**Hand-over after visit: hospital laboratory group, four sites**

They need a single-block dry bath heater for the bench: it holds sample tubes at a set temperature for a set time. Their water baths get contaminated and take an hour to settle. Two distributors want the same thing, so plan on 3,000 a year.

**What it must take**
- Their own plain tube blocks, 95 x 76 x 51 mm, swapped daily. One comes with each unit, for twelve tubes of 15 ml (body 16.9 mm, cap 23.5 mm, 120 mm tall) or 5 ml.
- 5 ml tubes, 65 mm tall, should run covered but visible.
- A check probe, 4.5 mm thick, on a 3.5 mm jack; a USB-B cable to the lab PC; a C13 mains cord, 230 V.

**Performance**
- Set points up to 95 °C, reached from 20 °C within 30 minutes with an empty block.
- At 37 °C, tubes within 1 °C of the set point.
- Temperature and time readable from 2 m, set with gloved hands.

**Bench**
- At most 240 mm wide, 330 mm deep and 140 mm high when closed; it is stored under a shelf. Opened, nothing may swing back past its rear.
- At most 4 kg with block. Staff carry it by its case.

**Abuse and safety**
- A full 15 ml tube will be spilled round the block. None may reach the electrics.
- Wiped daily with 70% ethanol.
- IEC 61010-1 and 61010-2-010. One failed component must not let it overheat.

**Money**
Factory cost EUR 120 at most, tooling EUR 80,000 at most.

**Our means**
Own assembly, electrical test and a small machine shop. Regular suppliers cover turned parts, glass, springs, plastics, castings, rubber, sheet metal, printed films, extrusions, circuit boards, forgings, cable sets, plating and painting.

---

## What the brief turns into

- **Heat.** The block weighs about 0.7 kg. With a heated chamber of 0.46 kg, the aluminium stores about 1,080 J/K. From 20 to 95 °C that is 81 kJ, or 45 W over 30 minutes before losses. I take 100 W, which is 0.43 A at 230 V.
- **Spill.** 15 ml must stay in a tight vessel round the block.
- **Carrying.** 4 kg hangs on the joint between case and floor.
- **Fault.** The heater's switch may fail closed, so something independent of the electronics must break the circuit.
- **Reading.** At a two-hundredth of the distance, 2 m needs 10 mm digits. I take 14 mm ones, four to a display, one display each for temperature and time.

## Where the heat, the boards and the hands go

| Choice | Taken | Alternative | Why it loses |
|---|---|---|---|
| Heat source | Flat heater under a fixed chamber | Cartridges in the block | The customers' own blocks have no bores for them, and every swap would mean unplugging |
| Boards | Power board behind the chamber, control board in front | Board under the chamber | It would lie right under the heater, and spacers 10, board 1.6 and USB socket 11 would use up the height limit |
| Lid | Shallow box, 33 high | Box over 15 ml tubes | 120 mm tubes start 38 above the bench, so the top would lie at 160 |
| Chamber | One cast cup | Flat plate with folded walls | The seam would leak onto the heater |
| Shell | Moulded top on a steel floor | All folded steel | Open corner seams above the boards, and a deck that carries heat to the hand |

From the bench up: feet 12, floor 2, shield 1, spacers 10, heating plate 10, block 51. That is 86 mm, so the block stands 1 mm above the deck. The controls slope down at 21° in front of it.

Fingers can't grip 1 mm of block, and the lifters screw into M4 threads, which the customers' plain blocks lack. Before release the lifters must be changed to hold in the tube wells, and their grip tested on a wet block at 95 °C and in the customers' well sizes.

## A cup that keeps 15 ml away from 230 V

The bay is 96 x 77 at the block's seat, 0.5 mm clear a side, and widens by 2° a side over 41 mm. This draft guides the block in and makes room for liquid. The gap's area grows from 172 to about 670 mm², with a mean of 420. Times 41 mm, that is 17 ml.

No hole in the cup reaches the bay: the threads' holes are 8.3 mm deep in 10 mm of metal. A silicone collar caps the rim, and its flaring lip presses against the deck from below, so drips run inwards. The deck has no other opening; even the hinge inserts sit in blind holes.

Milling the cup from bar would take about 0.62 litre of aluminium for a 0.17 litre part. A pressure die would eat too much of the tooling budget. A gravity die suits 3,000 a year.

## Keeping the heat in the block

The cup stands on four steatite spacers, 10 outside, 4.3 bore and 10 long. Together they have 256 mm² of section. At 2.5 W/mK and 80 K they pass 2.5 x 0.000256 / 0.010 x 80 = 5 W. Steel ones at 50 W/mK could pass 100 W, the whole heater. Stainless screws through them add about 4 W.

Silicone sponge, 5 mm thick, wraps the walls and lies under the plate. A U-shaped steel shield stands between chamber and boards. Air enters by 32 slots in the floor and leaves by 67 holes in the right side, without a fan.

Is heating from below even enough for 37 °C? Holding it takes about 5 W (0.3 W/K assumed, 17 K). The block's section between wells is 95 x 76 - 12 x 232 = 4,430 mm². If all 5 W left at the top, the drop over 48 mm would be 5 x 0.048 / (167 x 0.00443) = 0.3 K. So the block needs no heaters in the walls; the sum doesn't cover the tubes above it.

## When the control fails

A Pt1000 in the plate reports to the controller. A bimetal cut-out on the plate's ear, in series with the heater, opens at 120 °C and stays open. Plate and floor are earthed. The inlet is a stock C14 unit with fuse and two-pole switch.

## A case that draws from one mould

The nose tucks under by 20°. Pulled straight up, it would need a slide. Pulled square to the 21° panel, it has 1° of draft. All bosses and panel openings therefore lie along that pull, and only the vent needs a slide.

The pillars lean by 21° too. Each meets a tab lanced from the floor, 13 wide and 2 thick, with its screw 13 from the root. If two tabs carry the full 4 kg: 20 N x 13 / (13 x 2² / 6) = 30 MPa, far below the steel's tensile strength of at least 270.

One film, unbroken over displays and keys, seals the panel against ethanol. A raised ring is meant to keep liquid out of the knob's hole.

## A lid that stays open

The lid turns through 102° and leans on the hinges' upstands, about 30° past its balance point. Its rearmost corner then lies 21 mm in front of the case's rear edge.

## Pieces, materials, processes

| Piece | Material | Process | What this asks |
|---|---|---|---|
| Housing | PC V0 | Injection mould, drill | 3 mm wall, one pull, one slide |
| Lid | PC | Injection mould, drill | Even 2.5 mm wall, draft |
| Knob | ABS | Injection mould | Cored out |
| Base | Galvanised steel, 2 mm | Turret punch, one bend | Tabs, collars and tie bridges formed in the sheet |
| Shield, clamp plate | Galvanised steel, 1 and 1.5 mm | Laser; the shield is bent | Plain flats |
| Heating plate | A356 | Gravity die casting, mill, passivate | Draft, stock on the working faces |
| Block | 6061-T6 | Mill, anodise | Stock drills and a ball mill |
| Hinge leaves | 6063-T6 | Sawn extrusion, drill | One section along the pin |
| Collar | Silicone | Compression mould | The lip must strip |
| Jacket, floor pad | Silicone sponge | Steel-rule die | Flat blanks |
| Overlay, backing; filter | Polyester film; PC | Steel-rule die | Rounded corners |
| Lifter rods | Stainless 304 | Cut, thread | Stock rod |
| Two boards | FR4 | Etched, soldered | Mains kept apart from low voltage |

Bought: mica heater, cut-out, sensor, inlet, displays, switches, encoder, spacers, pillars, feet, ball knobs, inserts and screws.

## Putting it together

1. Fit sensor, cut-out and jacket to the cup. Clamp the heater under it.
2. With the cup on its rim, add floor pad, spacers, shield and base. Screw through the base and turn over.
3. Fit collar, inlet and power board; wire and earth them.
4. Fit inserts, control board, pillars, films and knob to the housing.
5. Plug in the panel cable, lower the housing and screw it down from below.
6. Fit hinges and lid. Test earth and insulation, seat the block, calibrate at 37 °C.

## Check against the brief

| Target | Verdict |
|---|---|
| 240 x 330 x 140 mm | Met: 210 x 292 x 118, over the mains rocker |
| Nothing past the rear | Met: the open lid stays 21 mm inside |
| 4 kg with block | Met: 3.4 kg with lifters |
| Blocks 95 x 76 x 51 | Fit met: 0.5 mm clear a side; daily swap missed for plain blocks, which the threaded lifters can't hold |
| Twelve tubes, caps 23.5 | Met: wells 17.2, pitch 24 |
| 65 mm tubes covered but visible | Met: room for 77 mm under a clear lid |
| Probe, USB, cord | Openings met: 5 mm hole in the block, the others at the rear; probe reading and USB link to be tested |
| 95 °C | To be tested; the set range goes to 105 °C, and holding 95 takes 75 K x 0.3 W/K = 23 W of the 100 |
| 30 minutes | To be tested; 81 kJ / 85 W gives 16, with 15 W of mean loss assumed |
| Within 1 °C at 37 °C | Not shown for full 15 ml tubes (see below); the rest to be tested |
| Readable at 2 m, gloves | Digits missed for eyes less than 0.8 m above them: on the 21° panel they look 14.2 x sin(21° + 24°) = 10 mm tall from there, but 5 mm from their own level, so they must grow or the panel must be steeper; glove use to be tested |
| 15 ml spill | Volume met at 17 ml; the collar's seal, the knob's ring, and drips from the deck past the side vent and the mains rocker, to be tested |
| Ethanol | To be tested on housing, lid and knob |
| Carried by its case | Tabs met at 30 MPa; inserts and bosses to be tested |
| IEC 61010, single fault | To be tested, with board spacing and case temperature |
| EUR 120, tooling EUR 80,000 | Not costed; parts and tooling must be priced before release; served by the gravity die, stock punch tools, sawn hinges and stock inlet |

Trade-offs I accept, except the first, which stays open:
- 15 ml tubes stand 72 mm above the block and run with the lid open. A well holds about 9 ml, so at least 6 ml of a full tube sits in room air. Its heat loss at 37 °C must be worked out, and a tall hood added if the sample strays by more than 1 °C.
- The sensor reads the plate, not the sample, so the block lags behind the display during heat-up.
- The cut-out's reset button is inside the case, so a trip means a repair.
- The lid lies on the deck by its weight alone, without a seal.

design.py (build123d, millimetres) builds the pieces and their assembly, and ends with product, the parts list, where each made piece names the folder of its shop programs. Its other words: bodies: what moves as one, the first standing still; joins: how the copies of a body hold; joints: a tree, each at 0 in the pose drawn; loose: taken away before the rest moves; stops: copies that meet at the end of a range; followers: pushed along until they touch; springs: their two ends; order: each copy with the way it comes from, and how far; show: about six seconds of the product at work; beside: lies by the product; pushed: stays until it is moved on; yearly: how many are made in a year; spec: the ratings, loads, sizes and flows of such a product; turn: leaves its place by turning; harnesses: wires and cables with their ends, holds and runs, cut to length. Part 1 of 2:

FILE: design.py
"""Single-block dry bath heater: 230 V, 100 W, up to 105 C."""
import math
from functools import cache

from build123d import *


UP = (Align.CENTER, Align.CENTER, Align.MIN)
DOWN = (Align.CENTER, Align.CENTER, Align.MAX)
FLIP = Rot(180, 0, 0)
DRAFT, ROOT_R = 1, 0.8
M3_CLEAR, M4_CLEAR, TAP_DRILL = 3.4, 4.5, {3: 2.5, 4: 3.3, 5: 4.2}
VOLTS, HEATER_WATTS = 230, 100


def tan(degrees):
    return math.tan(math.radians(degrees))


def sin(degrees):
    return math.sin(math.radians(degrees))


def cos(degrees):
    return math.cos(math.radians(degrees))


def corners(x, y):
    return [(i * x, j * y) for j in (-1, 1) for i in (-1, 1)]


# Housing
WIDTH, REAR_Y, NOSE_Y, CREASE_Y = 210, 144, -148.5, -74
FOOT_H, DECK_Z = 12, 85
SLOPE, UNDERCUT = 21, 20
NOSE_R, CREASE_R, REAR_R, EDGE_R = 8, 15, 10, 2
WALL = 3
NOSE_Z = DECK_Z - (CREASE_Y - NOSE_Y) * tan(SLOPE)
CHIN_Y = NOSE_Y + (NOSE_Z - FOOT_H) * tan(UNDERCUT)
VENT_Y, VENT_Z, VENT_D, VENT_PITCH, VENT_RINGS = -98, 43, 2.5, 5.5, (6, 14, 20, 26)
LIP_Z = 75  # below it the base's panel closes the rear
LEDGE_X, RIB_T, RIB_H = 55, 2, 5  # ribs that bear on the base's front edge
BOSS_D, PILOT_D, PILOT_L = 6.2, 2.5, 9
PILLAR_M, PILLAR_PITCH, PILLAR_L, PILLAR_STUD, PILLAR_AF, PILLAR_DEPTH = 4, 0.7, 40, 8, 7, 8
CASE_BOSS_D, CASE_INSERT_D = 9, 5
HINGE_BOSS_D, HINGE_BOSS_H, HINGE_INSERT_D, HINGE_INSERT_L, HINGE_HOLE_L, HINGE_CORE_D = 8.4, 4, 4, 5, 5.7, 2
COLLAR_M4 = 1.7  # height of a drawn and tapped collar in sheet

# Panel: x across, y up the slope from the crease, z out of its face
PANEL = Location((0, CREASE_Y, DECK_Z), (SLOPE, 0, 0))
PANEL_END = (NOSE_Y - CREASE_Y) / math.cos(math.radians(SLOPE))
OVERLAY_W, OVERLAY_L, OVERLAY_Y, OVERLAY_R = 202, 66, -37, 2
OVERLAY_T, BACKING_T = 0.125, 0.075
PANEL_SINK = OVERLAY_T + BACKING_T
DISPLAY_X, DISPLAY_Y, WINDOW_W, WINDOW_L, WINDOW_R = (-54, 5), -24, 50, 19, 3
WINDOWS = [(x, DISPLAY_Y) for x in DISPLAY_X]
LAMPS, LAMP_HOLE = [(-85, -19), (-85, -28.5)], 3.3
KEY_Y = -50.5
KEY_PLAY, DISH_D, DISH_H, BUTTON_HOLE = 0.2, 22, 1, 4.4  # the film flexes into a dish, which stops the finger
KEYS = [(x, KEY_Y) for x in DISPLAY_X]
KNOB_AT, KNOB_D, KNOB_H, KNOB_BEVEL, KNOB_RIBS = (76, KEY_Y), 30, 10.5, 1.4, 60
KNOB_WALL, HUB_WALL, HUB_PLAY, CRUSH_R, CRUSH = 1.8, 1.3, 0.05, 0.5, 0.1
SHAFT_HOLE, DAM_D, DAM_H, DAM_HOLE, LED_HOLE = 8, 12, 1.5, 13, 4
FILTER_AT, FILTER_W, FILTER_L, FILTER_T, FILTER_SINK, FILM_PLAY = (-29, DISPLAY_Y), 124, 24, 0.5, 0.6, 0.4
DISPLAY_W, DISPLAY_L, DISPLAY_H = 50.3, 19, 8  # 0.56 inch, four digits

# Boards
BOARD_T, BOARD_R, BOARD_HOLE = 1.6, 2, 3.2
SWITCH_H, ENCODER_H, SHAFT_D, SHAFT_FLAT, SHAFT_L, FLAT_L = 11, 6.5, 6, 4.5, 15, 7
KEY_STROKE, KNOB_STROKE = 0.25, 0.5
LUG_W, LUG_L, LUG_PITCH = 2.8, 1.5, 11.2  # slots for the lugs of an EC11 encoder
CONTROL_TOP = -PANEL_SINK - KEY_PLAY - SWITCH_H
CONTROL_W, CONTROL_L, CONTROL_Y = 184, 56, -38
CONTROL_HOLES = [(-72, -60), (-13, -60), (58, -60), (-86, -39), (38, -16), (86, -30)]
PANEL_PLUG, PANEL_NETS = (30, -60), ["+5V", "GND", "SDA", "SCL", "HEAT", "TX", "RX"]
POWER_W, POWER_L, POWER_AT, POWER_RISE = 110, 60, (-29, 107), 10
POWER_HOLES = [(x, y) for y in (-25.5, 19) for x in (-50.5, 50.5)]
USB_X, JACK_X = -30, -13

# Block and chamber
BLOCK_W, BLOCK_L, BLOCK_H, BLOCK_R, BLOCK_Y = 95, 76, 51, 1, 17.5  # heat block 95 x 76 x 51
WELL_D, WELL_DEPTH, WELL_PITCH, WELL_LEAD = 17.2, 48, 24, 0.5  # tube 15 hole: the pitch clears caps of 23.5; takes 5 ml tubes too
WELL_CONE, WELL_TIP_R = 22, 5  # follows the cone of a 15 ml tube
WELL_TAPER = math.degrees(math.atan2(WELL_D / 2, WELL_CONE - WELL_TIP_R) - math.asin(WELL_TIP_R / math.hypot(WELL_D / 2, WELL_CONE - WELL_TIP_R)))
WELLS = [((i - 1.5) * WELL_PITCH, (j - 1) * WELL_PITCH) for j in range(3) for i in range(4)]
LIFTER_HOLES, LIFTER_D = [(-WELL_PITCH, WELL_PITCH / 2), (WELL_PITCH, -WELL_PITCH / 2)], 4  # the block hangs level between two lifters
PROBE_AT, PROBE_D = (0, -WELL_PITCH / 2), 5
PROBE_DEPTH, LIFTER_THREAD, LIFTER_DEPTH, BLOCK_LEAD = 30, 10, 14, 0.8
BAY_W, BAY_L, BAY_R = BLOCK_W + 1, BLOCK_L + 1, 1  # block bay; its corners pass a square-edged block too
DECK_GAP, DECK_LEAD = 1.2, 0.6  # keeps the deck off the hot block and leads it in
BASE_T, SHIELD_T, STANDOFF_H, PLATE_T, HEATER_T, CLAMP_T = 2, 1, 10, 10, 1.5, 1.5
BASE_Z = FOOT_H + BASE_T
PLATE_Z = BASE_Z + SHIELD_T + STANDOFF_H
BAY_Z = PLATE_Z + PLATE_T
BAY_H, BAY_WALL, BAY_DRAFT, SEAT_W, SEAT_L, SEAT_R, SEAT_H = 41, 3, 2, 90, 71, 8, 1
RIM_Z, FLARE = BAY_Z + BAY_H, BAY_H * tan(BAY_DRAFT)
MOUTH_W, MOUTH_L, MOUTH_R = BAY_W + 2 * FLARE, BAY_L + 2 * FLARE, BAY_R + FLARE
EAR_X, EAR_W, EAR_L = 72.5, 25, 64  # the plate's ear carries cut-out and earth
STANDOFFS, STANDOFF_D = corners(40, 31), 10
HEATER_W, HEATER_L, TONGUE_L, TONGUE_H, CLAMP_SCREWS = 74, 48, 18, 4.4, corners(24, 13)
CUTOUT_AT, CUTOUT_PITCH, CUTOUT_TABS, CUTOUT_H, PLATE_EARTH = (EAR_X, -12), 24, 12, 20, (EAR_X, 22)
CUTOUT_SCREWS = [(CUTOUT_AT[0], CUTOUT_AT[1] + s * CUTOUT_PITCH / 2) for s in (-1, 1)]
SENSOR_D, SENSOR_L, SENSOR_BORE, SENSOR_X, SENSOR_SCREW_X = 4, 30, 4.1, -58, -46
TAP_L, TAP_DRILL_L = 7.2, 8.3  # blind threads in the plate
COLLAR_W, COLLAR_T, COLLAR_SKIRT, LIP_W, LIP_FLARE, LIP_SQUEEZE = 8.5, 2, 4, 1.2, 3.8, 1.2
FRAME_W, FRAME_L, FRAME_H, FRAME_PLAY = MOUTH_W + 2 * COLLAR_W, MOUTH_L + 2 * COLLAR_W, 6, 0.3  # a rib round the collar centres the deck on the bay
JACKET_T, JACKET_H, JACKET_SEAM = 5, PLATE_T + BAY_H - COLLAR_SKIRT, 1
JACKET_OUT = BAY_WALL + JACKET_H / 2 * tan(DRAFT)
JACKET_NOTCH_H, EAR_NOTCH, SENSOR_NOTCH = PLATE_T + 1, EAR_L + 6, 8
FLOOR_PAD_W, FLOOR_PAD_L, FLOOR_PAD_T, FLOOR_PAD_HOLE = 106, 86, 5, STANDOFF_D - 0.3
SHIELD_W, SHIELD_L, SHIELD_H, SHEET_R = 118, 101, 58, 3

# Base
BASE_PLAY = 0.4  # the housing's rim pilots on the base
BASE_W, BASE_Y0, BASE_Y1, BASE_H = WIDTH - 2 * (WALL + BASE_PLAY), CHIN_Y + 4, REAR_Y - 4.6, 65
LANCES, LANCE_W, LANCE_L, LANCE_HOLE = [(x, y) for y in (-55, 92) for x in (-91, 91)], 13, 20, 13  # roots of the tabs that carry the housing
TABS = [Pos(x, y, FOOT_H + BASE_T / 2) * Rot(SLOPE, 0, 0) for x, y in LANCES]
PILLARS = [tab * Pos(0, LANCE_HOLE, BASE_T / 2 + PILLAR_L) for tab in TABS]
FEET = [(x, y) for y in (-106, 108) for x in (-70, 70)]
INLET_X, INLET_Z, INLET_W, INLET_H = 58, 36, 47.5, 27.5  # IEC C14 inlet with switch and fuse
INLET_DEPTH, TAB_L, ROCKER_AT, ROCKER_TURN = 24, 8, (0, 14, 2), 18
INLET_TABS = {"L": (-7, -15.5), "N": (7, -15.5), "PE": (0, -11.5), "L in": (4, 10.5), "N in": (4, 17.5), "L out": (-4, 10.5), "N out": (-4, 17.5)}
JACK_Z, JACK_HOLE = FOOT_H + POWER_RISE + BOARD_T + 3, 10  # passes the grip of a 3.5 mm probe plug
USB_Z, USB_W, USB_H = FOOT_H + POWER_RISE + BOARD_T + 5.5, 14, 13  # USB-B
EARTHS, STUD_HOLE, CLINCH_HOLE = [(48, 79), (90, 66)], 4, 4.2
SLOT_L, SLOT_W, SLOT_PITCH, SLOT_COUNT = 20, 2.5, (28, 6), (4, 8)
SLOTS = [((i - 1.5) * SLOT_PITCH[0], -100 + j * SLOT_PITCH[1]) for i in range(SLOT_COUNT[0]) for j in range(SLOT_COUNT[1])]
BRIDGES, BRIDGE_L, BRIDGE_W, BRIDGE_H = [(-80, -20), (-80, 45), (92, 36)], 18, 4, 3

# The inlet's switch, about the rocker's pivot: in each pole a sprung plunger tips a see-saw blade
POLES = {"live": -3.5, "neutral": 3.5}
ROCKER_WELL_L, ROCKER_WELL_W, ROCKER_WELL_H, PIVOT_D, PIVOT_L, ROCKER_PLAY = 19.2, 13, 5, 1.2, 15, 0.1
STEM_W, STEM_L, PLUNGER_D, PLUNGER_L = 4, 11, 2.5, 7
SPRING_WIRE, SPRING_D, SPRING_FREE, SPRING_COILS, SPRING_RATE = 0.3, 2.3, 10, 12, 0.86
BLADE_L, BLADE_W, BLADE_H, BLADE_T, BLADE_TILT, CONTACT_X, CONTACT_R = 16.6, 4, 4.7, 0.6, 12, 7.3, 0.8
FULCRUM_DEPTH, FULCRUM_H, PRONG_W, POLE_W, CONTACT_SEAT_X = 14, 1.5, 0.7, 4.4, 7
TOGGLE_ANGLE = ROCKER_TURN / 2 + BLADE_TILT
NOSE_DEPTH = (FULCRUM_DEPTH * cos(BLADE_TILT) - BLADE_T - PLUNGER_D / 2) / cos(TOGGLE_ANGLE)
SPRING_L, PLUNGER_STROKE = NOSE_DEPTH + PLUNGER_D / 2 - PLUNGER_L, 1
CRADLE_X = STEM_W / 2 * cos(TOGGLE_ANGLE) + STEM_L * sin(TOGGLE_ANGLE) - FULCRUM_DEPTH * sin(BLADE_TILT)  # the blade's walls stop the stem

# Lid and hinges
LID_W, LID_L, LID_H, LID_T, LID_R, LID_OPEN = 154, 97, 33, 2.5, 3.5, 102
HINGE_Y, HINGE_Z, LID_OFF = 75, 5.5, 6
LEAF_W, LID_LEAF_X, WASHER_T, END_PLAY = 16, 41, 1, 0.1
DECK_LEAF_X = LID_LEAF_X + LEAF_W + WASHER_T + 2 * END_PLAY
BARREL_R, KNUCKLE_R, TAB_END, TAB_T = 4.5, 5, 20, 3
STOP_W = 3  # upstand at the tab's end
JAW_T, JAW_H, JAW_LIFT, JAW_PLAY = 1.6, 9.5, 0.2, 0.2
NOTCH_H = 2 * JAW_LIFT + JAW_T
LID_SCREW_X, LID_SCREW_Y, LID_HOLE, SUNK_HEAD = 3.4, 3.9, 3.2, 6.72  # the head seats in the leaf, the tip pins the lid's wall
LID_HOLES = [(s * (LID_LEAF_X - LID_SCREW_X), HINGE_Z) for s in (-1, 1)]
LEAF_SCREW_PITCH, LEAF_SCREW_Y = 8, 13
LEAF_SCREWS = [(s * LEAF_SCREW_PITCH / 2, LEAF_SCREW_Y) for s in (-1, 1)]
PIN_D, PIN_L, PIN_GRIP, PIN_TAP_L, PIN_DRILL_L, PIN_RUN = 5, 20, 6, 7.2, 8.4, 5.1
HINGE_SCREWS = [(s * DECK_LEAF_X + x, HINGE_Y + y) for s in (-1, 1) for x, y in LEAF_SCREWS]
ROD_L, ROD_TIP, ROD_THREAD, ROD_GRIP, BALL_D, BALL_FLAT, BALL_THREAD = 110, 6, 8, 6, 16, 7, 7.2  # block lifters, longer than the tubes stand

# Finishes
GREY, DARK_GREY, WHITE = "#b2b4b7 plastic", "#8f97a1 plastic", "#f0f0f0 plastic"


@cache
def case(inset):
    """The housing's solid form, or at inset = WALL the room inside it, which opens to the rear."""
    low, lean = FOOT_H - 10, SLOPE + DRAFT if inset else DRAFT
    rear = REAR_Y - (DECK_Z - FOOT_H) * tan(DRAFT) - REAR_R * (tan(45 - DRAFT / 2) - tan(45 - lean / 2))
    with BuildPart() as form:
        with BuildSketch(Plane.YZ) as side:
            Polygon((NOSE_Y, NOSE_Z), (NOSE_Y + (NOSE_Z - low) * tan(UNDERCUT), low), (rear + (DECK_Z - low) * tan(lean), low), (rear, DECK_Z), (CREASE_Y, DECK_Z), align=None)
            if inset:
                offset(amount=-inset, kind=Kind.INTERSECTION)
            for y, z, radius in ((NOSE_Y, NOSE_Z, NOSE_R), (CREASE_Y, DECK_Z, CREASE_R), (rear, DECK_Z, REAR_R)):
                fillet(side.vertices().sort_by_distance((y, z, 0))[0], radius - inset)
        extrude(amount=WIDTH, both=True)
        with BuildSketch(Plane.XZ):
            with Locations((0, FOOT_H)):
                Trapezoid(WIDTH - 2 * inset, DECK_Z, 90 - DRAFT, align=(Align.CENTER, Align.MIN))
        extrude(amount=WIDTH, both=True, mode=Mode.INTERSECT)
        sides = form.faces().sort_by(Axis.X)
        fillet([e for f in (sides[0], sides[-1]) for e in f.edges() if e.center().Z > FOOT_H + 1], max(EDGE_R - inset, 1))
    return form.part


def drilled(d, depth, mode=Mode.SUBTRACT):
    """A blind hole down from the current locations, depth to its shoulder, with a 140 degree point."""
    Cylinder(d / 2, depth, align=DOWN, mode=mode)
    with Locations((0, 0, -depth)):
        Cone(0, d / 2, d / 2 / tan(70), align=DOWN, mode=mode)


def round_bay(out, mode=Mode.ADD):
    """The outline of the bay's mouth, grown by out."""
    RectangleRounded(MOUTH_W + 2 * out, MOUTH_L + 2 * out, MOUTH_R + out, mode=mode)


def housing_moulding():
    """Moulded square to the panel, so that the undercut nose draws: all bosses and ribs, and all openings but the vent, lie that way."""
    panel, under, square = Plane(PANEL), DECK_Z - WALL, Rot(SLOPE, 0, 0)
    seats = [PANEL * Pos(x, y, CONTROL_TOP) for x, y in CONTROL_HOLES]
    hinges = [Pos(x, y, under - 1) * square * Pos(0, 0, -HINGE_BOSS_H) for x, y in HINGE_SCREWS]
    with BuildPart() as ribs:
        with BuildSketch(panel):
            with Locations(*[(x, PANEL_END) for x in (-LEDGE_X, LEDGE_X)]):
                Rectangle(RIB_T, 2 * (WALL + RIB_H))
        extrude(amount=-NOSE_Z, taper=DRAFT / 2)
        split(bisect_by=Plane.XY.offset(BASE_Z))
        for top in PILLARS:  # each case boss is tied to the wall
            with BuildSketch(Plane(top).offset(1)):
                with Locations((math.copysign(CASE_BOSS_D, top.position.X), 0)):
                    Rectangle(CASE_BOSS_D + 2, 0.75 * RIB_T)
            extrude(amount=PILLAR_L, taper=-DRAFT / 2)
        add(case(WALL / 2), mode=Mode.INTERSECT)
    with BuildPart() as frame:
        for out, taper, mode in ((FRAME_PLAY + RIB_T, -DRAFT / 2, Mode.ADD), (FRAME_PLAY, DRAFT / 2, Mode.SUBTRACT)):
            with BuildSketch(Plane(Pos(0, BLOCK_Y, under - FRAME_H) * square).offset(-FRAME_L / 2 * math.sin(math.radians(SLOPE)))):
                RectangleRounded(FRAME_W + 2 * out, FRAME_L * math.cos(math.radians(SLOPE)) + 2 * out, COLLAR_W + out)
            extrude(amount=FRAME_L / 2, taper=taper, mode=mode)
        split(bisect_by=Plane.XY.offset(under - FRAME_H))
    with BuildPart() as bosses:
        for places, d, high in ((seats, BOSS_D, -CONTROL_TOP), (PILLARS, CASE_BOSS_D, PILLAR_L), (hinges, HINGE_BOSS_D, 2 * HINGE_BOSS_H + 1)):
            with Locations(*places):
                Cone(d / 2, d / 2 + high * tan(DRAFT), high, align=UP)
        with Locations(*PILLARS):
            Cylinder(CASE_INSERT_D / 2, PILLAR_STUD + 1, align=UP, mode=Mode.SUBTRACT)
            Cone(M4_CLEAR / 2, M4_CLEAR / 2 - PILLAR_L * tan(DRAFT), PILLAR_L, align=UP, mode=Mode.SUBTRACT)
        add(frame.part)
        add(case(WALL / 2), mode=Mode.INTERSECT)
    with BuildPart() as housing:
        add(case(0))
        add(case(WALL), mode=Mode.SUBTRACT)
        with BuildSketch(Plane.XZ.offset(-REAR_Y)):  # the rear opening
            with Locations((0, FOOT_H)):
                Trapezoid(WIDTH - 2 * WALL, LIP_Z - FOOT_H, 90 - DRAFT, align=(Align.CENTER, Align.MIN))
        extrude(amount=2 * WALL, mode=Mode.SUBTRACT)
        add(bosses.part)
        fillet([root for root in housing.edges(Select.NEW).filter_by(GeomType.CIRCLE) if root.is_closed], ROOT_R)
        add(ribs.part)
        with Locations(*seats):
            Cylinder(PILOT_D / 2, PILOT_L, align=UP, mode=Mode.SUBTRACT)
        with Locations(*[Pos(x, y, DECK_Z - HINGE_INSERT_L / 2) * square * Pos(0, 0, -HINGE_CORE_D) for x, y in HINGE_SCREWS]):  # cored for the drill
            Cylinder(HINGE_CORE_D / 2, 2 * WALL, align=UP, mode=Mode.SUBTRACT)
        # The block's opening, with its lead-in
        for down in (0, WALL - DECK_LEAD):
            back = down * tan(SLOPE)
            with BuildSketch(Plane((0, BLOCK_Y + back / 2, DECK_Z - DECK_LEAD - down))):
                RectangleRounded(BLOCK_W + 2 * (DECK_GAP + down * tan(DRAFT)), BLOCK_L + 2 * (DECK_GAP + down * tan(DRAFT)) + back, DECK_GAP)
        loft(mode=Mode.SUBTRACT)
        with BuildSketch(Plane((0, BLOCK_Y, DECK_Z - DECK_LEAD))):
            RectangleRounded(BLOCK_W + 2 * DECK_GAP, BLOCK_L + 2 * DECK_GAP, DECK_GAP)
        extrude(amount=DECK_LEAD, taper=-45, mode=Mode.SUBTRACT)
        # Recesses for overlay and filter, and a dish under each key
        for at, width, length, depth in (((0, OVERLAY_Y), OVERLAY_W, OVERLAY_L, PANEL_SINK), (FILTER_AT, FILTER_W, FILTER_L, PANEL_SINK + FILTER_SINK)):
            with BuildSketch(panel):
                with Locations(at):
                    RectangleRounded(width + 2 * FILM_PLAY, length + 2 * FILM_PLAY, OVERLAY_R)
            extrude(amount=-depth, mode=Mode.SUBTRACT)
        with Locations(*[PANEL * Pos(x, y, -PANEL_SINK) for x, y in KEYS]):
            Cone(DISH_D / 2 - DISH_H, DISH_D / 2, DISH_H, align=DOWN, mode=Mode.SUBTRACT)
        # A dam under the knob keeps spills out of the shaft's hole
        with Locations(PANEL * Pos(*KNOB_AT, -PANEL_SINK)):
            Cone(DAM_D / 2, DAM_D / 2 - DAM_H * tan(DRAFT), DAM_H, align=UP)
        # Openings in the panel
        with BuildSketch(panel.offset(DAM_H)):
            with Locations(*WINDOWS):
                RectangleRounded(DISPLAY_W + 0.8, DISPLAY_L + 0.8, 0.5)
            for places, d in ((LAMPS, LED_HOLE), (KEYS, BUTTON_HOLE), ([KNOB_AT], SHAFT_HOLE)):
                with Locations(*places):
                    Circle(d / 2)
        extrude(amount=-DAM_H - WALL - 1, taper=-DRAFT, mode=Mode.SUBTRACT)
        # Vent
        with BuildSketch(Plane.YZ.offset(WIDTH / 2)):
            with Locations((VENT_Y, VENT_Z)):
                Circle(VENT_D / 2)
                for ring, count in enumerate(VENT_RINGS, 1):
                    with PolarLocations(ring * VENT_PITCH, count, 90):
                        Circle(VENT_D / 2)
        extrude(amount=-WALL - 2, mode=Mode.SUBTRACT)
    return housing.part


def make_housing():
    """The hinges' inserts sit in blind holes, so that the deck stays closed."""
    with BuildPart() as housing:
        add(housing_moulding())
        with Locations(*[(x, y, DECK_Z) for x, y in HINGE_SCREWS]):
            drilled(HINGE_INSERT_D, HINGE_HOLE_L)
    return housing.part


def make_base():
    """The floor, with the rear panel bent up from it."""
    with BuildPart() as base:
        with BuildSketch(Plane.YZ) as section:
            with BuildLine():
                FilletPolyline((BASE_Y0, FOOT_H + BASE_T / 2), (BASE_Y1 - BASE_T / 2, FOOT_H + BASE_T / 2), (BASE_Y1 - BASE_T / 2, FOOT_H + BASE_H), radius=1.5 * BASE_T)
            trace(line_width=BASE_T)
        extrude(amount=BASE_W / 2, both=True)
        with BuildSketch(Plane.XZ):  # the panel's edges follow the housing's draft
            with Locations((0, FOOT_H + 2 * BASE_T)):
                Trapezoid(BASE_W, BASE_H, 90 - DRAFT, align=(Align.CENTER, Align.MIN))
                Rectangle(BASE_W, 2 * BASE_T, align=(Align.CENTER, Align.MAX))
        extrude(amount=WIDTH, both=True, mode=Mode.INTERSECT)
        with BuildSketch(Plane.XY.offset(FOOT_H)):
            with Locations(*LANCES):
                Rectangle(LANCE_W, LANCE_L, align=(Align.CENTER, Align.MIN))
            with Locations(*[(x, y + BLOCK_Y) for x, y in STANDOFFS]):
                Circle(M4_CLEAR / 2)
            with Locations(*[(x + POWER_AT[0], y + POWER_AT[1]) for x, y in POWER_HOLES]):
                Circle(CLINCH_HOLE / 2)
            with Locations(*EARTHS):
                Circle(STUD_HOLE / 2)
            with Locations(*SLOTS):
                SlotOverall(SLOT_L, SLOT_W)
            with Locations(*BRIDGES):
                Rectangle(BRIDGE_W, BRIDGE_L)
        extrude(amount=BASE_T, mode=Mode.SUBTRACT)
        # Tabs, lanced up square to the pillars
        with Locations(*TABS):
            with Locations(Rot(0, 90, 0)):
                Cylinder(BASE_T / 2, LANCE_W)
            Box(LANCE_W, LANCE_L, BASE_T, align=(Align.CENTER, Align.MIN, Align.CENTER))
            with Locations((0, LANCE_HOLE)):
                Cylinder(M4_CLEAR / 2, BASE_T, mode=Mode.SUBTRACT)
        # Tapped collars for the feet
        with Locations(*[(x, y, FOOT_H) for x, y in FEET]):
            Cylinder((4 + BASE_T) / 2, BASE_T + COLLAR_M4, align=UP)
            Cylinder(4 / 2, BASE_T + COLLAR_M4, align=UP, mode=Mode.SUBTRACT)
        # Bridges for cable ties
        end, top = BRIDGE_L / 2, BRIDGE_L / 2 - BRIDGE_H
        with BuildSketch(*[Plane((x, y, FOOT_H), (0, 1, 0), (1, 0, 0)) for x, y in BRIDGES]):
            Polygon((-end, 0), (-top, BRIDGE_H), (top, BRIDGE_H), (end, 0), (end, BASE_T), (top, BRIDGE_H + BASE_T), (-top, BRIDGE_H + BASE_T), (-end, BASE_T), align=None)
        extrude(amount=BRIDGE_W / 2, both=True)
        with BuildSketch(Plane.XZ.offset(-BASE_Y1)):
            with Locations((INLET_X, INLET_Z)):
                Rectangle(INLET_W, INLET_H)
            with Locations((POWER_AT[0] + USB_X, USB_Z)):
                Rectangle(USB_W, USB_H)
            with Locations((POWER_AT[0] + JACK_X, JACK_Z)):
                Circle(JACK_HOLE / 2)
        extrude(amount=BASE_T, mode=Mode.SUBTRACT)
    return base.part


def make_block():
    with BuildPart() as well:
        with BuildSketch(Plane.XZ):
            with BuildLine():
                tip = CenterArc((0, WELL_TIP_R), WELL_TIP_R, -90, 90 - WELL_TAPER)
                Polyline(tip @ 1, (WELL_D / 2, WELL_CONE), (WELL_D / 2, WELL_DEPTH - WELL_LEAD), (WELL_D / 2 + WELL_LEAD, WELL_DEPTH), (0, WELL_DEPTH), tip @ 0)
            make_face()
        revolve(axis=Axis.Z)
    with BuildPart() as block:
        Box(BLOCK_W, BLOCK_L, BLOCK_H, align=UP)
        fillet(block.edges().filter_by(Axis.Z), BLOCK_R)
        chamfer(block.edges().group_by(Axis.Z)[0], BLOCK_LEAD)
        with Locations(*[(x, y, BLOCK_H - WELL_DEPTH) for x, y in WELLS]):
            add(well.part, mode=Mode.SUBTRACT)
        with Locations((*PROBE_AT, BLOCK_H)):
            drilled(PROBE_D, PROBE_DEPTH)
        with Locations(*[(x, y, BLOCK_H) for x, y in LIFTER_HOLES]):
            Cylinder(LIFTER_D / 2, LIFTER_THREAD, align=DOWN, mode=Mode.SUBTRACT)
            drilled(TAP_DRILL[LIFTER_D], LIFTER_DEPTH)
    return block.part


def plate_casting(stock):
    """Plate and walls of the bay as one tight cup, with stock on underside, rim, seat and ear; z = 0 is the finished underside."""
    top, floor = PLATE_T + BAY_H + stock, PLATE_T - SEAT_H
    with BuildPart() as casting:
        with BuildSketch(Plane.XY.offset(top)):
            round_bay(BAY_WALL - stock * tan(DRAFT))
        extrude(amount=-top - stock, taper=-DRAFT)
        with BuildSketch(Plane.XY.offset(floor)):
            with Locations((EAR_X + EAR_W / 2 + 1, 0)):
                RectangleRounded(2 * EAR_W, EAR_L + 2, 5, align=(Align.MAX, Align.CENTER))
        extrude(amount=-floor - stock, taper=-BAY_DRAFT)
        fillet(casting.edges(Select.NEW).filter_by(lambda edge: edge.center().Z > 0), 1.5)
        with BuildSketch(Plane.XY.offset(top)):
            round_bay(stock * tan(BAY_DRAFT))
        extrude(amount=floor - top, taper=BAY_DRAFT, mode=Mode.SUBTRACT)
        fillet(casting.edges(Select.LAST).group_by(Axis.Z)[0], ROOT_R)
        # The block's seat stands above a gutter, which takes grit and drops
        with BuildSketch(Plane.XY.offset(floor)):
            RectangleRounded(SEAT_W, SEAT_L, SEAT_R)
            with Locations((EAR_X, 0)):
                RectangleRounded(EAR_W, EAR_L, 4)
        extrude(amount=SEAT_H + stock, taper=30)
        fillet(casting.edges(Select.LAST).group_by(Axis.Z)[0], 1.5)
    return casting.part


def make_heating_plate():
    """No hole reaches into the bay."""
    threads = [(Pos(x, y) * FLIP, 3) for x, y in CLAMP_SCREWS] + [(Pos(x, y) * FLIP, 4) for x, y in STANDOFFS]
    threads += [(Pos(x, y, PLATE_T), 3) for x, y in CUTOUT_SCREWS] + [(Pos(*PLATE_EARTH, PLATE_T), 4)]
    with BuildPart() as plate:
        add(plate_casting(0))
        for place, d in threads:
            with Locations(place):
                Cylinder(d / 2, TAP_L, align=DOWN, mode=Mode.SUBTRACT)
                Cylinder(TAP_DRILL[d] / 2, TAP_DRILL_L, align=DOWN, mode=Mode.SUBTRACT)
        with Locations(Pos(SENSOR_X, 0, PLATE_T / 2) * Rot(0, -90, 0)):
            drilled(SENSOR_BORE, SENSOR_L + 1)
        with Locations((SENSOR_SCREW_X, 0)):
            Cylinder(3 / 2, PLATE_T / 2, align=UP, mode=Mode.SUBTRACT)
    return plate.part


def make_clamp_plate():
    with BuildPart() as clamp:
        with BuildSketch():
            RectangleRounded(HEATER_W, HEATER_L, 3)
            with Locations(*CLAMP_SCREWS):
                Circle(M3_CLEAR / 2, mode=Mode.SUBTRACT)
        extrude(amount=CLAMP_T)
    return clamp.part


def make_bracket():
    """Shields both boards from the chamber."""
    y = (SHIELD_L + SHIELD_T) / 2
    with BuildPart() as bracket:
        with BuildSketch(Plane.YZ):
            with BuildLine():
                FilletPolyline((-y, SHIELD_H), (-y, SHIELD_T / 2), (y, SHIELD_T / 2), (y, SHIELD_H), radius=1.5 * SHIELD_T)
            trace(line_width=SHIELD_T)
        extrude(amount=SHIELD_W / 2, both=True)
        fillet(bracket.edges().filter_by(Axis.Y).group_by(Axis.Z)[-1], SHEET_R)
        with Locations(*STANDOFFS):
            Hole(M4_CLEAR / 2)
    return bracket.part


def make_jacket():
    """A self-adhesive strip, wrapped round the bay's walls."""
    with BuildPart() as jacket:
        with BuildSketch():
            round_bay(JACKET_OUT + JACKET_T)
            round_bay(JACKET_OUT, Mode.SUBTRACT)
        extrude(amount=JACKET_H)
        for side, width, high in ((1, EAR_NOTCH, JACKET_NOTCH_H), (-1, SENSOR_NOTCH, JACKET_NOTCH_H), (-1, JACKET_SEAM, JACKET_H)):
            with Locations((side * MOUTH_W / 2, 0)):
                Box(4 * JACKET_T, width, high, align=UP, mode=Mode.SUBTRACT)
    return jacket.part


def make_floor_pad():
    """Its outer holes grip the standoffs while the chamber is screwed down."""
    with BuildPart() as pad:
        with BuildSketch():
            RectangleRounded(FLOOR_PAD_W, FLOOR_PAD_L, 1)
            with Locations(*STANDOFFS, *CLAMP_SCREWS):
                Circle(FLOOR_PAD_HOLE / 2, mode=Mode.SUBTRACT)
        extrude(amount=FLOOR_PAD_T)
    return pad.part


def make_collar():
    """Caps the bay's rim at z = 0; its lip drains into the bay. Drawn at its free height: the deck bends the lip down."""
    high = DECK_Z - WALL - RIM_Z + LIP_SQUEEZE
    with BuildPart() as collar:
        with BuildSketch(Plane.XY.offset(-COLLAR_SKIRT)):
            round_bay(COLLAR_W)
        extrude(amount=COLLAR_SKIRT + COLLAR_T)
        chamfer(collar.edges().group_by(Axis.Z)[-1], 1.5)
        for out, amount in ((BAY_WALL, -COLLAR_SKIRT), (0, COLLAR_T)):
            with BuildSketch():
                round_bay(out)
            extrude(amount=amount, mode=Mode.SUBTRACT)
        for root, mode in ((LIP_W, Mode.ADD), (0, Mode.SUBTRACT)):
            for z, out in ((COLLAR_T, root), (high, root + LIP_FLARE)):
                with BuildSketch(Plane.XY.offset(z)):
                    round_bay(out)
            loft(mode=mode)
    return collar.part


@cache
def lid_form(inset):
    """The lid's solid form, or at inset = LID_T the room inside it."""
    with BuildPart() as form:
        with BuildSketch():
            RectangleRounded(LID_W - 2 * inset, LID_L - 2 * inset, LID_R + 1 - inset)
        extrude(amount=LID_H - inset, taper=DRAFT)
        fillet(form.edges().group_by(Axis.Z)[-1], LID_R - inset)
    return form.part


def lid_moulding():
    with BuildPart() as lid:
        add(lid_form(0))
        add(lid_form(LID_T), mode=Mode.SUBTRACT)
        with BuildSketch(Plane.XZ.offset(-LID_L / 2)) as notches:  # the hinges' jaws sit in these
            with Locations((-LID_LEAF_X, 0), (LID_LEAF_X, 0)):
                Trapezoid(LEAF_W + 2, NOTCH_H, 90 - 3 * DRAFT, align=(Align.CENTER, Align.MIN))
            fillet(notches.vertices().group_by(Axis.Y)[-1], ROOT_R)
        extrude(amount=LID_T + 1, mode=Mode.SUBTRACT)
    return lid.part


def make_lid():
    with BuildPart() as lid:
        add(lid_moulding())
        with BuildSketch(Plane.XZ.offset(-LID_L / 2)):
            with Locations(*LID_HOLES):
                Circle(LID_HOLE / 2)
        extrude(amount=LID_T + 1, mode=Mode.SUBTRACT)
    return lid.part


def deck_leaf_section():
    """Corners (y, z, radius) about the pin. The open lid lies on the upstand's sloping top."""
    lean, stop, tab = LID_OPEN - DRAFT - 90, TAB_END - STOP_W, TAB_T - HINGE_Z
    reach = (LID_OFF + HINGE_Z * tan(DRAFT)) * math.cos(math.radians(DRAFT)) / math.cos(math.radians(lean))
    return [(-KNUCKLE_R, -HINGE_Z, 0), (TAB_END, -HINGE_Z, 0), *[(y, reach - y * tan(lean), 0.5) for y in (TAB_END, stop)], (stop, tab, 0.5),
            (KNUCKLE_R, tab, 0.5), (KNUCKLE_R, KNUCKLE_R, KNUCKLE_R), (-KNUCKLE_R, KNUCKLE_R, KNUCKLE_R)]


def lid_leaf_section():
    """Corners (y, z, radius) about the pin, with the lid shut: a barrel, and a jaw that leans as the lid's wall does."""
    low, floor, top = JAW_LIFT - HINGE_Z, JAW_LIFT + JAW_T - HINGE_Z, JAW_LIFT + JAW_H - HINGE_Z
    at = lambda y, z, r=0: (y - LID_OFF - (z + HINGE_Z) * tan(DRAFT), z, r)
    return [at(-LID_T - JAW_T, low, 0.5), (-BARREL_R / 2, low, 0), (-BARREL_R / 2, -BARREL_R, 0), (BARREL_R, -BARREL_R, BARREL_R), (BARREL_R, BARREL_R, BARREL_R),
            at(JAW_PLAY, BARREL_R), at(JAW_PLAY, floor), at(-LID_T, floor), at(-LID_T, top), at(-LID_T - JAW_T, top, 0.5)]


def leaf_bar(section):
    """A hinge leaf as sawn from its extruded profile."""
    with BuildPart() as bar:
        with BuildSketch(Plane.YZ) as outline:
            Polygon(*[(y, z) for y, z, _ in section], align=None)
            for y, z, radius in section:
                if radius:
                    fillet(outline.vertices().sort_by_distance((y, z, 0))[0], radius - 0.01)
        extrude(amount=LEAF_W / 2, both=True)
    return bar.part


def make_deck_leaf():
    with BuildPart() as leaf:
        add(leaf_bar(deck_leaf_section()))
        with Locations(*[Pos(s * LEAF_W / 2, 0, 0) * Rot(0, s * 90, 0) for s in (-1, 1)]):
            CounterSinkHole(PIN_RUN / 2, PIN_D / 2 + 0.5, counter_sink_angle=90)
        with Locations(*LEAF_SCREWS):
            Hole(M3_CLEAR / 2)
    return leaf.part


def make_lid_leaf(side):
    """side: 1 for the right hinge, -1 for the left."""
    with BuildPart() as leaf:
        add(leaf_bar(lid_leaf_section()))
        with Locations(Pos(side * LEAF_W / 2, 0, 0) * Rot(0, side * 90, 0)):
            Cylinder(PIN_D / 2, PIN_TAP_L, align=DOWN, mode=Mode.SUBTRACT)
            drilled(TAP_DRILL[PIN_D], PIN_DRILL_L)
        with Locations(Pos(-side * LID_SCREW_X, BARREL_R, 0) * Rot(-90, 0, 0)):
            CounterSinkHole(3 / 2, SUNK_HEAD / 2 + BARREL_R - LID_SCREW_Y, BARREL_R + LID_OFF + 1, 90)
    return leaf.part


def panel_film(thickness):
    """One layer of the overlay, with a hole round the knob's dam."""
    with BuildPart() as film:
        with BuildSketch():
            with Locations((0, OVERLAY_Y)):
                RectangleRounded(OVERLAY_W, OVERLAY_L, OVERLAY_R)
            with Locations(KNOB_AT):
                Circle(DAM_HOLE / 2, mode=Mode.SUBTRACT)
        extrude(amount=thickness)
    return film.part


def make_overlay():
    """The face: unbroken over keys, windows and lamps."""
    return panel_film(OVERLAY_T)


def make_backing():
    """The opaque adhesive layer behind the face."""
    with BuildPart() as backing:
        add(panel_film(BACKING_T))
        with BuildSketch():
            with Locations(*WINDOWS):
                RectangleRounded(WINDOW_W, WINDOW_L, WINDOW_R)
            with Locations(*LAMPS):
                Circle(LAMP_HOLE / 2)
        extrude(amount=BACKING_T, mode=Mode.SUBTRACT)
    return backing.part


def make_filter():
    """Lies behind the windows and lamps."""
    with BuildPart() as pane:
        with BuildSketch():
            RectangleRounded(FILTER_W, FILTER_L, OVERLAY_R)
        extrude(amount=FILTER_T)
    return pane.part


def make_knob():
    r, lean, ceiling = KNOB_D / 2, KNOB_H * tan(2 * DRAFT), KNOB_H - KNOB_WALL
    with BuildPart() as knob:
        Cone(r, r - lean, KNOB_H, align=UP)
        chamfer(knob.edges().group_by(Axis.Z)[-1], KNOB_BEVEL)
        Cone(r - KNOB_WALL, r - KNOB_WALL - lean, ceiling, align=UP, mode=Mode.SUBTRACT)
        # The hub takes the encoder's flatted 6 mm shaft, which crushes four ribs
        for out, taper, mode in ((HUB_WALL, DRAFT / 2, Mode.ADD), (HUB_PLAY, -DRAFT / 2, Mode.SUBTRACT)):
            with BuildSketch(Plane.XY.offset(ceiling)):
                Circle(SHAFT_D / 2 + out)
                with Locations((0, SHAFT_FLAT - SHAFT_D / 2 + out)):
                    Rectangle(2 * SHAFT_D, SHAFT_D, align=(Align.CENTER, Align.MIN), mode=Mode.SUBTRACT)
            extrude(amount=-FLAT_L, taper=taper, mode=mode)
            if mode == Mode.ADD:
                fillet(knob.edges().filter_by_position(Axis.Z, ceiling - 0.01, ceiling + 0.01), 0.5)
        with BuildSketch(Plane.XY.offset(ceiling)):
            with PolarLocations(SHAFT_D / 2 + CRUSH_R - CRUSH, 2, 225, 180):
                Circle(CRUSH_R)
            with Locations(*[(x, SHAFT_FLAT - SHAFT_D / 2 + CRUSH_R - CRUSH) for x in (-SHAFT_D / 4, SHAFT_D / 4)]):
                Circle(CRUSH_R)
        extrude(amount=-FLAT_L)
        with PolarLocations(r + 0.2, KNOB_RIBS):
            with Locations(Rot(0, -2 * DRAFT, 0)):
                Cylinder(0.55, 2 * KNOB_H + 1, mode=Mode.SUBTRACT)
    return knob.part


def make_lifter_rod():
    with BuildPart() as rod:
        Cylinder(LIFTER_D / 2, ROD_L, align=UP)
        chamfer(rod.edges().filter_by(GeomType.CIRCLE), 0.5)
    return rod.part


def bare_board(width, length, y, holes):
    with BuildPart() as board:
        with BuildSketch():
            with Locations((0, y)):
                RectangleRounded(width, length, BOARD_R)
            with Locations(*holes):
                Circle(BOARD_HOLE / 2, mode=Mode.SUBTRACT)
        extrude(amount=BOARD_T)
    return board.part


def make_control_board():
    with BuildPart() as board:
        add(bare_board(CONTROL_W, CONTROL_L, CONTROL_Y, CONTROL_HOLES))
        with Locations(KNOB_AT):
            with GridLocations(0, LUG_PITCH, 1, 2):
                Box(LUG_W, LUG_L, 2 * BOARD_T, mode=Mode.SUBTRACT)
    return board.part


def make_power_board():
    return bare_board(POWER_W, POWER_L, 0, POWER_HOLES)


# Bought parts, to the sizes of their standards and data sheets

def make_screw(d, length, head_d, head_h):
    """A cross-recessed pan head screw."""
    with BuildPart() as screw:
        Cylinder(head_d / 2, head_h, align=UP)
        fillet(screw.edges().group_by(Axis.Z)[-1], head_h / 2)
        Cylinder(d / 2, length, align=DOWN)
        with Locations((0, 0, head_h)):
            Box(head_d / 2, d / 5, head_h, mode=Mode.SUBTRACT)
            Box(d / 5, head_d / 2, head_h, mode=Mode.SUBTRACT)
    return screw.part


def make_set_screw(d, length):
    with BuildPart() as screw:
        Cylinder(d / 2, length, align=DOWN)
        chamfer(screw.edges().group_by(Axis.Z)[0], d / 8)
        with BuildSketch():
            RegularPolygon(d / 4, 6, major_radius=False)
        extrude(amount=-d / 2, mode=Mode.SUBTRACT)
    return screw.part


def make_sleeve(outside, bore, length):
    """A washer, standoff, pin or coil spring."""
    with BuildPart() as sleeve:
        Cylinder(outside / 2, length, align=UP)
        if bore:
            Hole(bore / 2)
    return sleeve.part


def make_nut(flats, d, high):
    with BuildPart() as nut:
        with BuildSketch():
            RegularPolygon(flats / 2, 6, major_radius=False)
            Circle(d / 2, mode=Mode.SUBTRACT)
        extrude(amount=high)
    return nut.part


def make_sunk_screw(d, length):
    with BuildPart() as screw:
        Cylinder(d / 2, length, align=DOWN)
        Cone(0, SUNK_HEAD / 2, SUNK_HEAD / 2, align=DOWN)
        with BuildSketch():
            RegularPolygon(d / 3, 6, major_radius=False)
        extrude(amount=-d / 2, mode=Mode.SUBTRACT)
    return screw.part


def make_hinge_pin():
    with BuildPart() as pin:
        Cylinder(PIN_D / 2, PIN_L, align=UP)
        chamfer(pin.edges().filter_by(GeomType.CIRCLE), 0.5)
        with Locations((0, 0, PIN_L)):
            Box(0.8, PIN_D, 1.6, align=DOWN, mode=Mode.SUBTRACT)
    return pin.part


def make_insert(outside, d, length):
    with BuildPart() as insert:
        Cylinder(outside / 2, length, align=DOWN)
        Hole(d / 2)
    return insert.part


def make_pillar():
    with BuildPart() as standoff:
        Cylinder(0.59 * PILLAR_AF, PILLAR_L, align=UP)
        chamfer(standoff.edges().filter_by(GeomType.CIRCLE), 0.08 * PILLAR_AF)  # turned ends, which cut the hexagon's corners
        with BuildSketch():
            RegularPolygon(PILLAR_AF / 2, 6, major_radius=False, rotation=30)
        extrude(amount=PILLAR_L, mode=Mode.INTERSECT)
        with Locations((0, 0, PILLAR_L)):
            Cylinder(PILLAR_M / 2, PILLAR_DEPTH, align=DOWN, mode=Mode.SUBTRACT)  # female thread, at its major diameter
        Cylinder(PILLAR_M / 2 - 0.65 * PILLAR_PITCH, 1.5 * PILLAR_PITCH, align=DOWN)  # undercut
        with Locations((0, 0, -1.5 * PILLAR_PITCH)):
            Cylinder(PILLAR_M / 2, PILLAR_STUD - 1.5 * PILLAR_PITCH, align=DOWN)  # stud
        chamfer(standoff.edges().group_by(Axis.Z)[0], 0.6 * PILLAR_PITCH)
    return standoff.part


def make_foot():
    with BuildPart() as foot:
        Cone(8.5, 10, FOOT_H, align=UP)
        fillet(foot.edges().group_by(Axis.Z)[0], 1.2)
        Hole(4.3 / 2)
        Cylinder(4.5, FOOT_H - 3.4, align=UP, mode=Mode.SUBTRACT)
    return foot.part


def make_heater():
    with BuildPart() as heater:
        Box(HEATER_W, HEATER_L, HEATER_T, align=UP)
        with Locations(*CLAMP_SCREWS):
            Hole(2.5)
        with Locations((HEATER_W / 2, 0, HEATER_T)):  # tongue with the leads' welds
            Box(TONGUE_L, 16, HEATER_T, align=(Align.MIN, Align.CENTER, Align.MAX))
            with Locations((TONGUE_L, 0, 0)):
                Box(8, 16, TONGUE_H, align=(Align.MAX, Align.CENTER, Align.MAX))
    return heater.part


def make_cutout():
    with BuildPart() as cutout:
        with BuildSketch():
            SlotCenterToCenter(CUTOUT_PITCH, 8, rotation=90)
            Circle(10)
            with GridLocations(0, CUTOUT_PITCH, 1, 2):
                Circle(M3_CLEAR / 2, mode=Mode.SUBTRACT)
        extrude(amount=0.7)
        Cylinder(7.5, 11, align=UP)
        Cylinder(2, 16, align=UP)  # the reset button
        with GridLocations(0, CUTOUT_TABS, 1, 2):
            Box(6.3, 0.8, CUTOUT_H, align=UP)
    return cutout.part


def pole_room():
    """The room of one pole. Its fulcrum leads to the tab at +x, its fixed contact to the tab at -x; the seat at +x is a dead stop."""
    end, floor = ROCKER_WELL_L / 2, -FULCRUM_DEPTH - FULCRUM_H
    seat = BLADE_H * cos(BLADE_TILT) - CONTACT_X * sin(BLADE_TILT) - CONTACT_R - FULCRUM_DEPTH
    with BuildPart() as room:
        with BuildSketch(Plane.XZ):
            Polygon((0, 0), (0, -FULCRUM_DEPTH), (PRONG_W, floor), (CONTACT_SEAT_X, floor), (CONTACT_SEAT_X, seat), (end, seat), (end, 0), align=None)
            mirror(about=Plane.YZ)
        extrude(amount=POLE_W / 2, both=True)
        with Locations(*[(0, s * (POLE_W - PRONG_W) / 2, floor) for s in (-1, 1)]):  # prongs keep the blade on its fulcrum
            Box(PRONG_W, PRONG_W, 2 * FULCRUM_H, align=UP, mode=Mode.SUBTRACT)
    return room.part


def make_inlet():
    # Pins, tabs, fulcrums and fixed contacts are one solid with the body
    room = pole_room()
    with BuildPart() as inlet:
        with BuildSketch():
            RectangleRounded(31, 51.5, 2)
        extrude(amount=3)
        with BuildSketch():
            RectangleRounded(INLET_H - 0.4, INLET_W - 0.4, 2.3)
        extrude(amount=-INLET_DEPTH)
        with BuildSketch(Plane.XY.offset(3)):
            with Locations((0, -13.5)):
                Polygon((-12.3, -8.3), (12.3, -8.3), (12.3, 3.3), (7.3, 8.3), (-7.3, 8.3), (-12.3, 3.3), align=None)
        extrude(amount=-16.5, mode=Mode.SUBTRACT)
        for pin, length in (("L", 12), ("N", 12), ("PE", 15)):  # IEC 60320 C14: earth makes first
            with Locations((*INLET_TABS[pin], -13.5)):
                Box(2, 4, length, align=UP)
        with Locations(*[(x, y, -INLET_DEPTH) for x, y in INLET_TABS.values()]):
            Box(0.8, 4.8, TAB_L, align=DOWN)
        with Locations(ROCKER_AT):  # the rocker's well
            Box(ROCKER_WELL_L, ROCKER_WELL_W, 2 * ROCKER_WELL_H, mode=Mode.SUBTRACT)
            Cylinder((PIVOT_D + ROCKER_PLAY) / 2, PIVOT_L + 2 * ROCKER_PLAY, rotation=(90, 0, 0), mode=Mode.SUBTRACT)
            with Locations(*[(0, y) for y in POLES.values()]):
                add(room, mode=Mode.SUBTRACT)
        with BuildSketch(Plane.XY.offset(3)):  # the fuse drawer
            Rectangle(24, 8)
            Rectangle(23, 7, mode=Mode.SUBTRACT)
        extrude(amount=-1.5, mode=Mode.SUBTRACT)
        with BuildSketch(Plane.XZ):  # snaps
            Polygon((INLET_H / 2 - 0.5, -BASE_T - 7), (INLET_H / 2 + 1, -BASE_T - 0.1), (INLET_H / 2 - 0.5, -BASE_T - 0.1), align=None)
            mirror(about=Plane.YZ)
        extrude(amount=4, both=True)
    return inlet.part


def make_rocker():
    with BuildPart() as rocker:
        with BuildSketch(Plane.XZ):
            Polygon((-8.2, -3), (8.2, -3), (8.8, 3.2), (0, 1.8), (-8.8, 3.2), align=None)
        extrude(amount=6.3, both=True)
        Cylinder(PIVOT_D / 2, PIVOT_L, rotation=(90, 0, 0))
        with Locations(*[(0, y) for y in POLES.values()]):  # each stem holds a spring and its plunger
            Box(STEM_W, STEM_W, STEM_L, align=DOWN)
            Cylinder((PLUNGER_D + ROCKER_PLAY) / 2, STEM_L, align=DOWN, mode=Mode.SUBTRACT)
    return rocker.part


def make_plunger():
    """z = 0 is the centre of its nose."""
    with BuildPart() as plunger:
        Cylinder(PLUNGER_D / 2, PLUNGER_L - PLUNGER_D / 2, align=UP)
        Sphere(PLUNGER_D / 2, arc_size2=0, align=DOWN)
    return plunger.part


def make_contact_blade():
    """A cradle with two wings, which rocks about its underside at the origin."""
    end, wall, wing = BLADE_L / 2, CRADLE_X + BLADE_T / 2, BLADE_H + BLADE_T / 2
    with BuildPart() as blade:
        with BuildSketch(Plane.XZ):
            with BuildLine():
                FilletPolyline((-end, wing), (-wall, wing), (-wall, BLADE_T / 2), (wall, BLADE_T / 2), (wall, wing), (end, wing), radius=BLADE_T)
            trace(line_width=BLADE_T)
        extrude(amount=BLADE_W / 2, both=True)
        with Locations((-CONTACT_X, 0, BLADE_H), (CONTACT_X, 0, BLADE_H)):
            Sphere(CONTACT_R, arc_size2=0, align=DOWN)
        with GridLocations(0, BLADE_W, 1, 2):  # notches for the prongs
            Box(PRONG_W + 0.4, PRONG_W + 0.4, BLADE_T, align=UP, mode=Mode.SUBTRACT)
    return blade.part

def make_display():
    with BuildPart() as display:
        Box(DISPLAY_W, DISPLAY_L, DISPLAY_H, align=UP)
        with BuildSketch(Plane.XY.offset(DISPLAY_H)):
            with GridLocations(12.7, 0, 4, 1):
                with Locations(*[(y * tan(10), y) for y in (-6.4, 0, 6.4)]):
                    Rectangle(4.6, 1.3)
                with Locations(*[(x + y * tan(10), y) for x, y in corners(3.3, 3.2)]):
                    Rectangle(1.3, 5, rotation=-10)
                with Locations((4.4, -6.4)):
                    Circle(0.75)
        extrude(amount=-0.4, mode=Mode.SUBTRACT)
    return display.part


def make_lamp():
    """A 3 mm LED on a spacer."""
    with BuildPart() as lamp:
        Cylinder(1.5, 10.3, align=UP)
        fillet(lamp.edges().group_by(Axis.Z)[-1], 1.2)
        Cylinder(2, 6, align=UP)
    return lamp.part


def make_switch():
    with BuildPart() as switch:
        Box(6, 6, 3.5, align=UP)
        with Locations((0, 0, 3.5)):
            Hole(1.85, 1.3)
    return switch.part


def make_encoder():
    with BuildPart() as encoder:
        Box(13.2, 12, ENCODER_H, align=DOWN)
        Cylinder(3.5, 5, align=UP)
        with Locations((0, 0, 5)):
            Hole(2.55, 8)
    return encoder.part


def make_encoder_shaft():
    with BuildPart() as shaft:
        with Locations((0, 0, SHAFT_L)):
            Cylinder(2.5, SHAFT_L + 2.4, align=DOWN)
            Cylinder(SHAFT_D / 2, SHAFT_L - 5.6, align=DOWN)
            with Locations((0, SHAFT_FLAT - SHAFT_D / 2)):
                Box(SHAFT_D, SHAFT_D, FLAT_L, align=(Align.CENTER, Align.MIN, Align.MAX), mode=Mode.SUBTRACT)
    return shaft.part


def make_ball_knob():
    with BuildPart() as ball:
        with Locations((0, 0, BALL_FLAT)):
            Sphere(BALL_D / 2)
        split(bisect_by=Plane.XY)
        Cylinder(LIFTER_D / 2, BALL_THREAD, align=UP, mode=Mode.SUBTRACT)
    return ball.part


# Places
CHAMBER = Pos(0, BLOCK_Y, 0)
HINGE = Pos(0, HINGE_Y, DECK_Z + HINGE_Z)
OPENED = HINGE * Rot(-LID_OPEN, 0, 0)
LID = OPENED * Pos(0, -LID_OFF - LID_L / 2, -HINGE_Z)
CONTROL = PANEL * Pos(0, 0, CONTROL_TOP)
ENCODER = CONTROL * Pos(*KNOB_AT, ENCODER_H)
KNOB = ENCODER * Pos(0, 0, SHAFT_L + KNOB_WALL - KNOB_H)
POWER = Pos(*POWER_AT, FOOT_H + POWER_RISE)
INLET = Location(Plane((INLET_X, BASE_Y1, INLET_Z), (0, 0, -1), (0, 1, 0)))
ROCKER = INLET * Pos(ROCKER_AT) * Rot(0, -ROCKER_TURN / 2, 0)
FULCRUM = INLET * Pos(ROCKER_AT) * Pos(0, 0, -FULCRUM_DEPTH) * Rot(0, BLADE_TILT, 0)
CLAMP_Z = PLATE_Z - HEATER_T - CLAMP_T
ROD_LEAN = math.degrees(math.asin((BALL_D - LIFTER_D) / 2 / (ROD_L - ROD_GRIP + BALL_FLAT)))
LIFTERS = [Pos(-70, REAR_Y + y, BALL_D / 2) * Rot(0, ROD_LEAN - 90, 0) * Pos(0, 0, -BALL_FLAT) for y in (14, 32)]

if __name__ == "__main__":
    m3x6, m3x8, m4x6, m4x8 = make_screw(3, 6, 5.6, 2.4), make_screw(3, 8, 5.6, 2.4), make_screw(4, 6, 8, 3.1), make_screw(4, 8, 8, 3.1)
    tapping, m4x20, lock3, lock4 = make_screw(2.9, 9.5, 5.5, 2.4), make_screw(4, 20, 8, 3.1), make_sleeve(6.2, 3.1, 0.8), make_sleeve(7.6, 4.1, 0.9)
    deck_leaf, foot, pillar, display, lamp, switch = make_deck_leaf(), make_foot(), make_pillar(), make_display(), make_lamp(), make_switch()
    assembly = Compound(children=[
        Location() * make_housing(),  # Housing-1
        Location() * make_base(),  # Base-1
        *[Pos(x, y, 0) * foot for x, y in FEET],  # Foot
        *[Pos(x, y, FOOT_H - 3.4) * FLIP * m4x8 for x, y in FEET],  # Foot screw
        *[top * FLIP * pillar for top in PILLARS],  # Pillar
        *[top * FLIP * make_insert(CASE_INSERT_D, PILLAR_M, PILLAR_STUD) for top in PILLARS],  # Case insert
        *[tab * Pos(0, LANCE_HOLE, -BASE_T / 2) * FLIP * m4x8 for tab in TABS],  # Case screw
        CHAMBER * Pos(0, 0, BAY_Z) * make_block(),  # Block-1
        CHAMBER * Pos(0, 0, PLATE_Z) * make_heating_plate(),  # Heating plate-1
        CHAMBER * Pos(0, 0, PLATE_Z - HEATER_T) * make_heater(),  # Heater-1
        CHAMBER * Pos(0, 0, CLAMP_Z) * make_clamp_plate(),  # Clamp plate-1
        *[CHAMBER * Pos(x, y, CLAMP_Z - 0.8) * lock3 for x, y in CLAMP_SCREWS],  # Spring washer
        *[CHAMBER * Pos(x, y, CLAMP_Z - 0.8) * FLIP * make_screw(3, 10, 5.6, 2.4) for x, y in CLAMP_SCREWS],  # Clamp screw
        CHAMBER * Pos(*CUTOUT_AT, BAY_Z) * make_cutout(),  # Thermal cut-out-1
        *[CHAMBER * Pos(x, y, BAY_Z + 0.7) * lock3 for x, y in CUTOUT_SCREWS],  # Cut-out washer
        *[CHAMBER * Pos(x, y, BAY_Z + 1.5) * m3x6 for x, y in CUTOUT_SCREWS],  # Cut-out screw
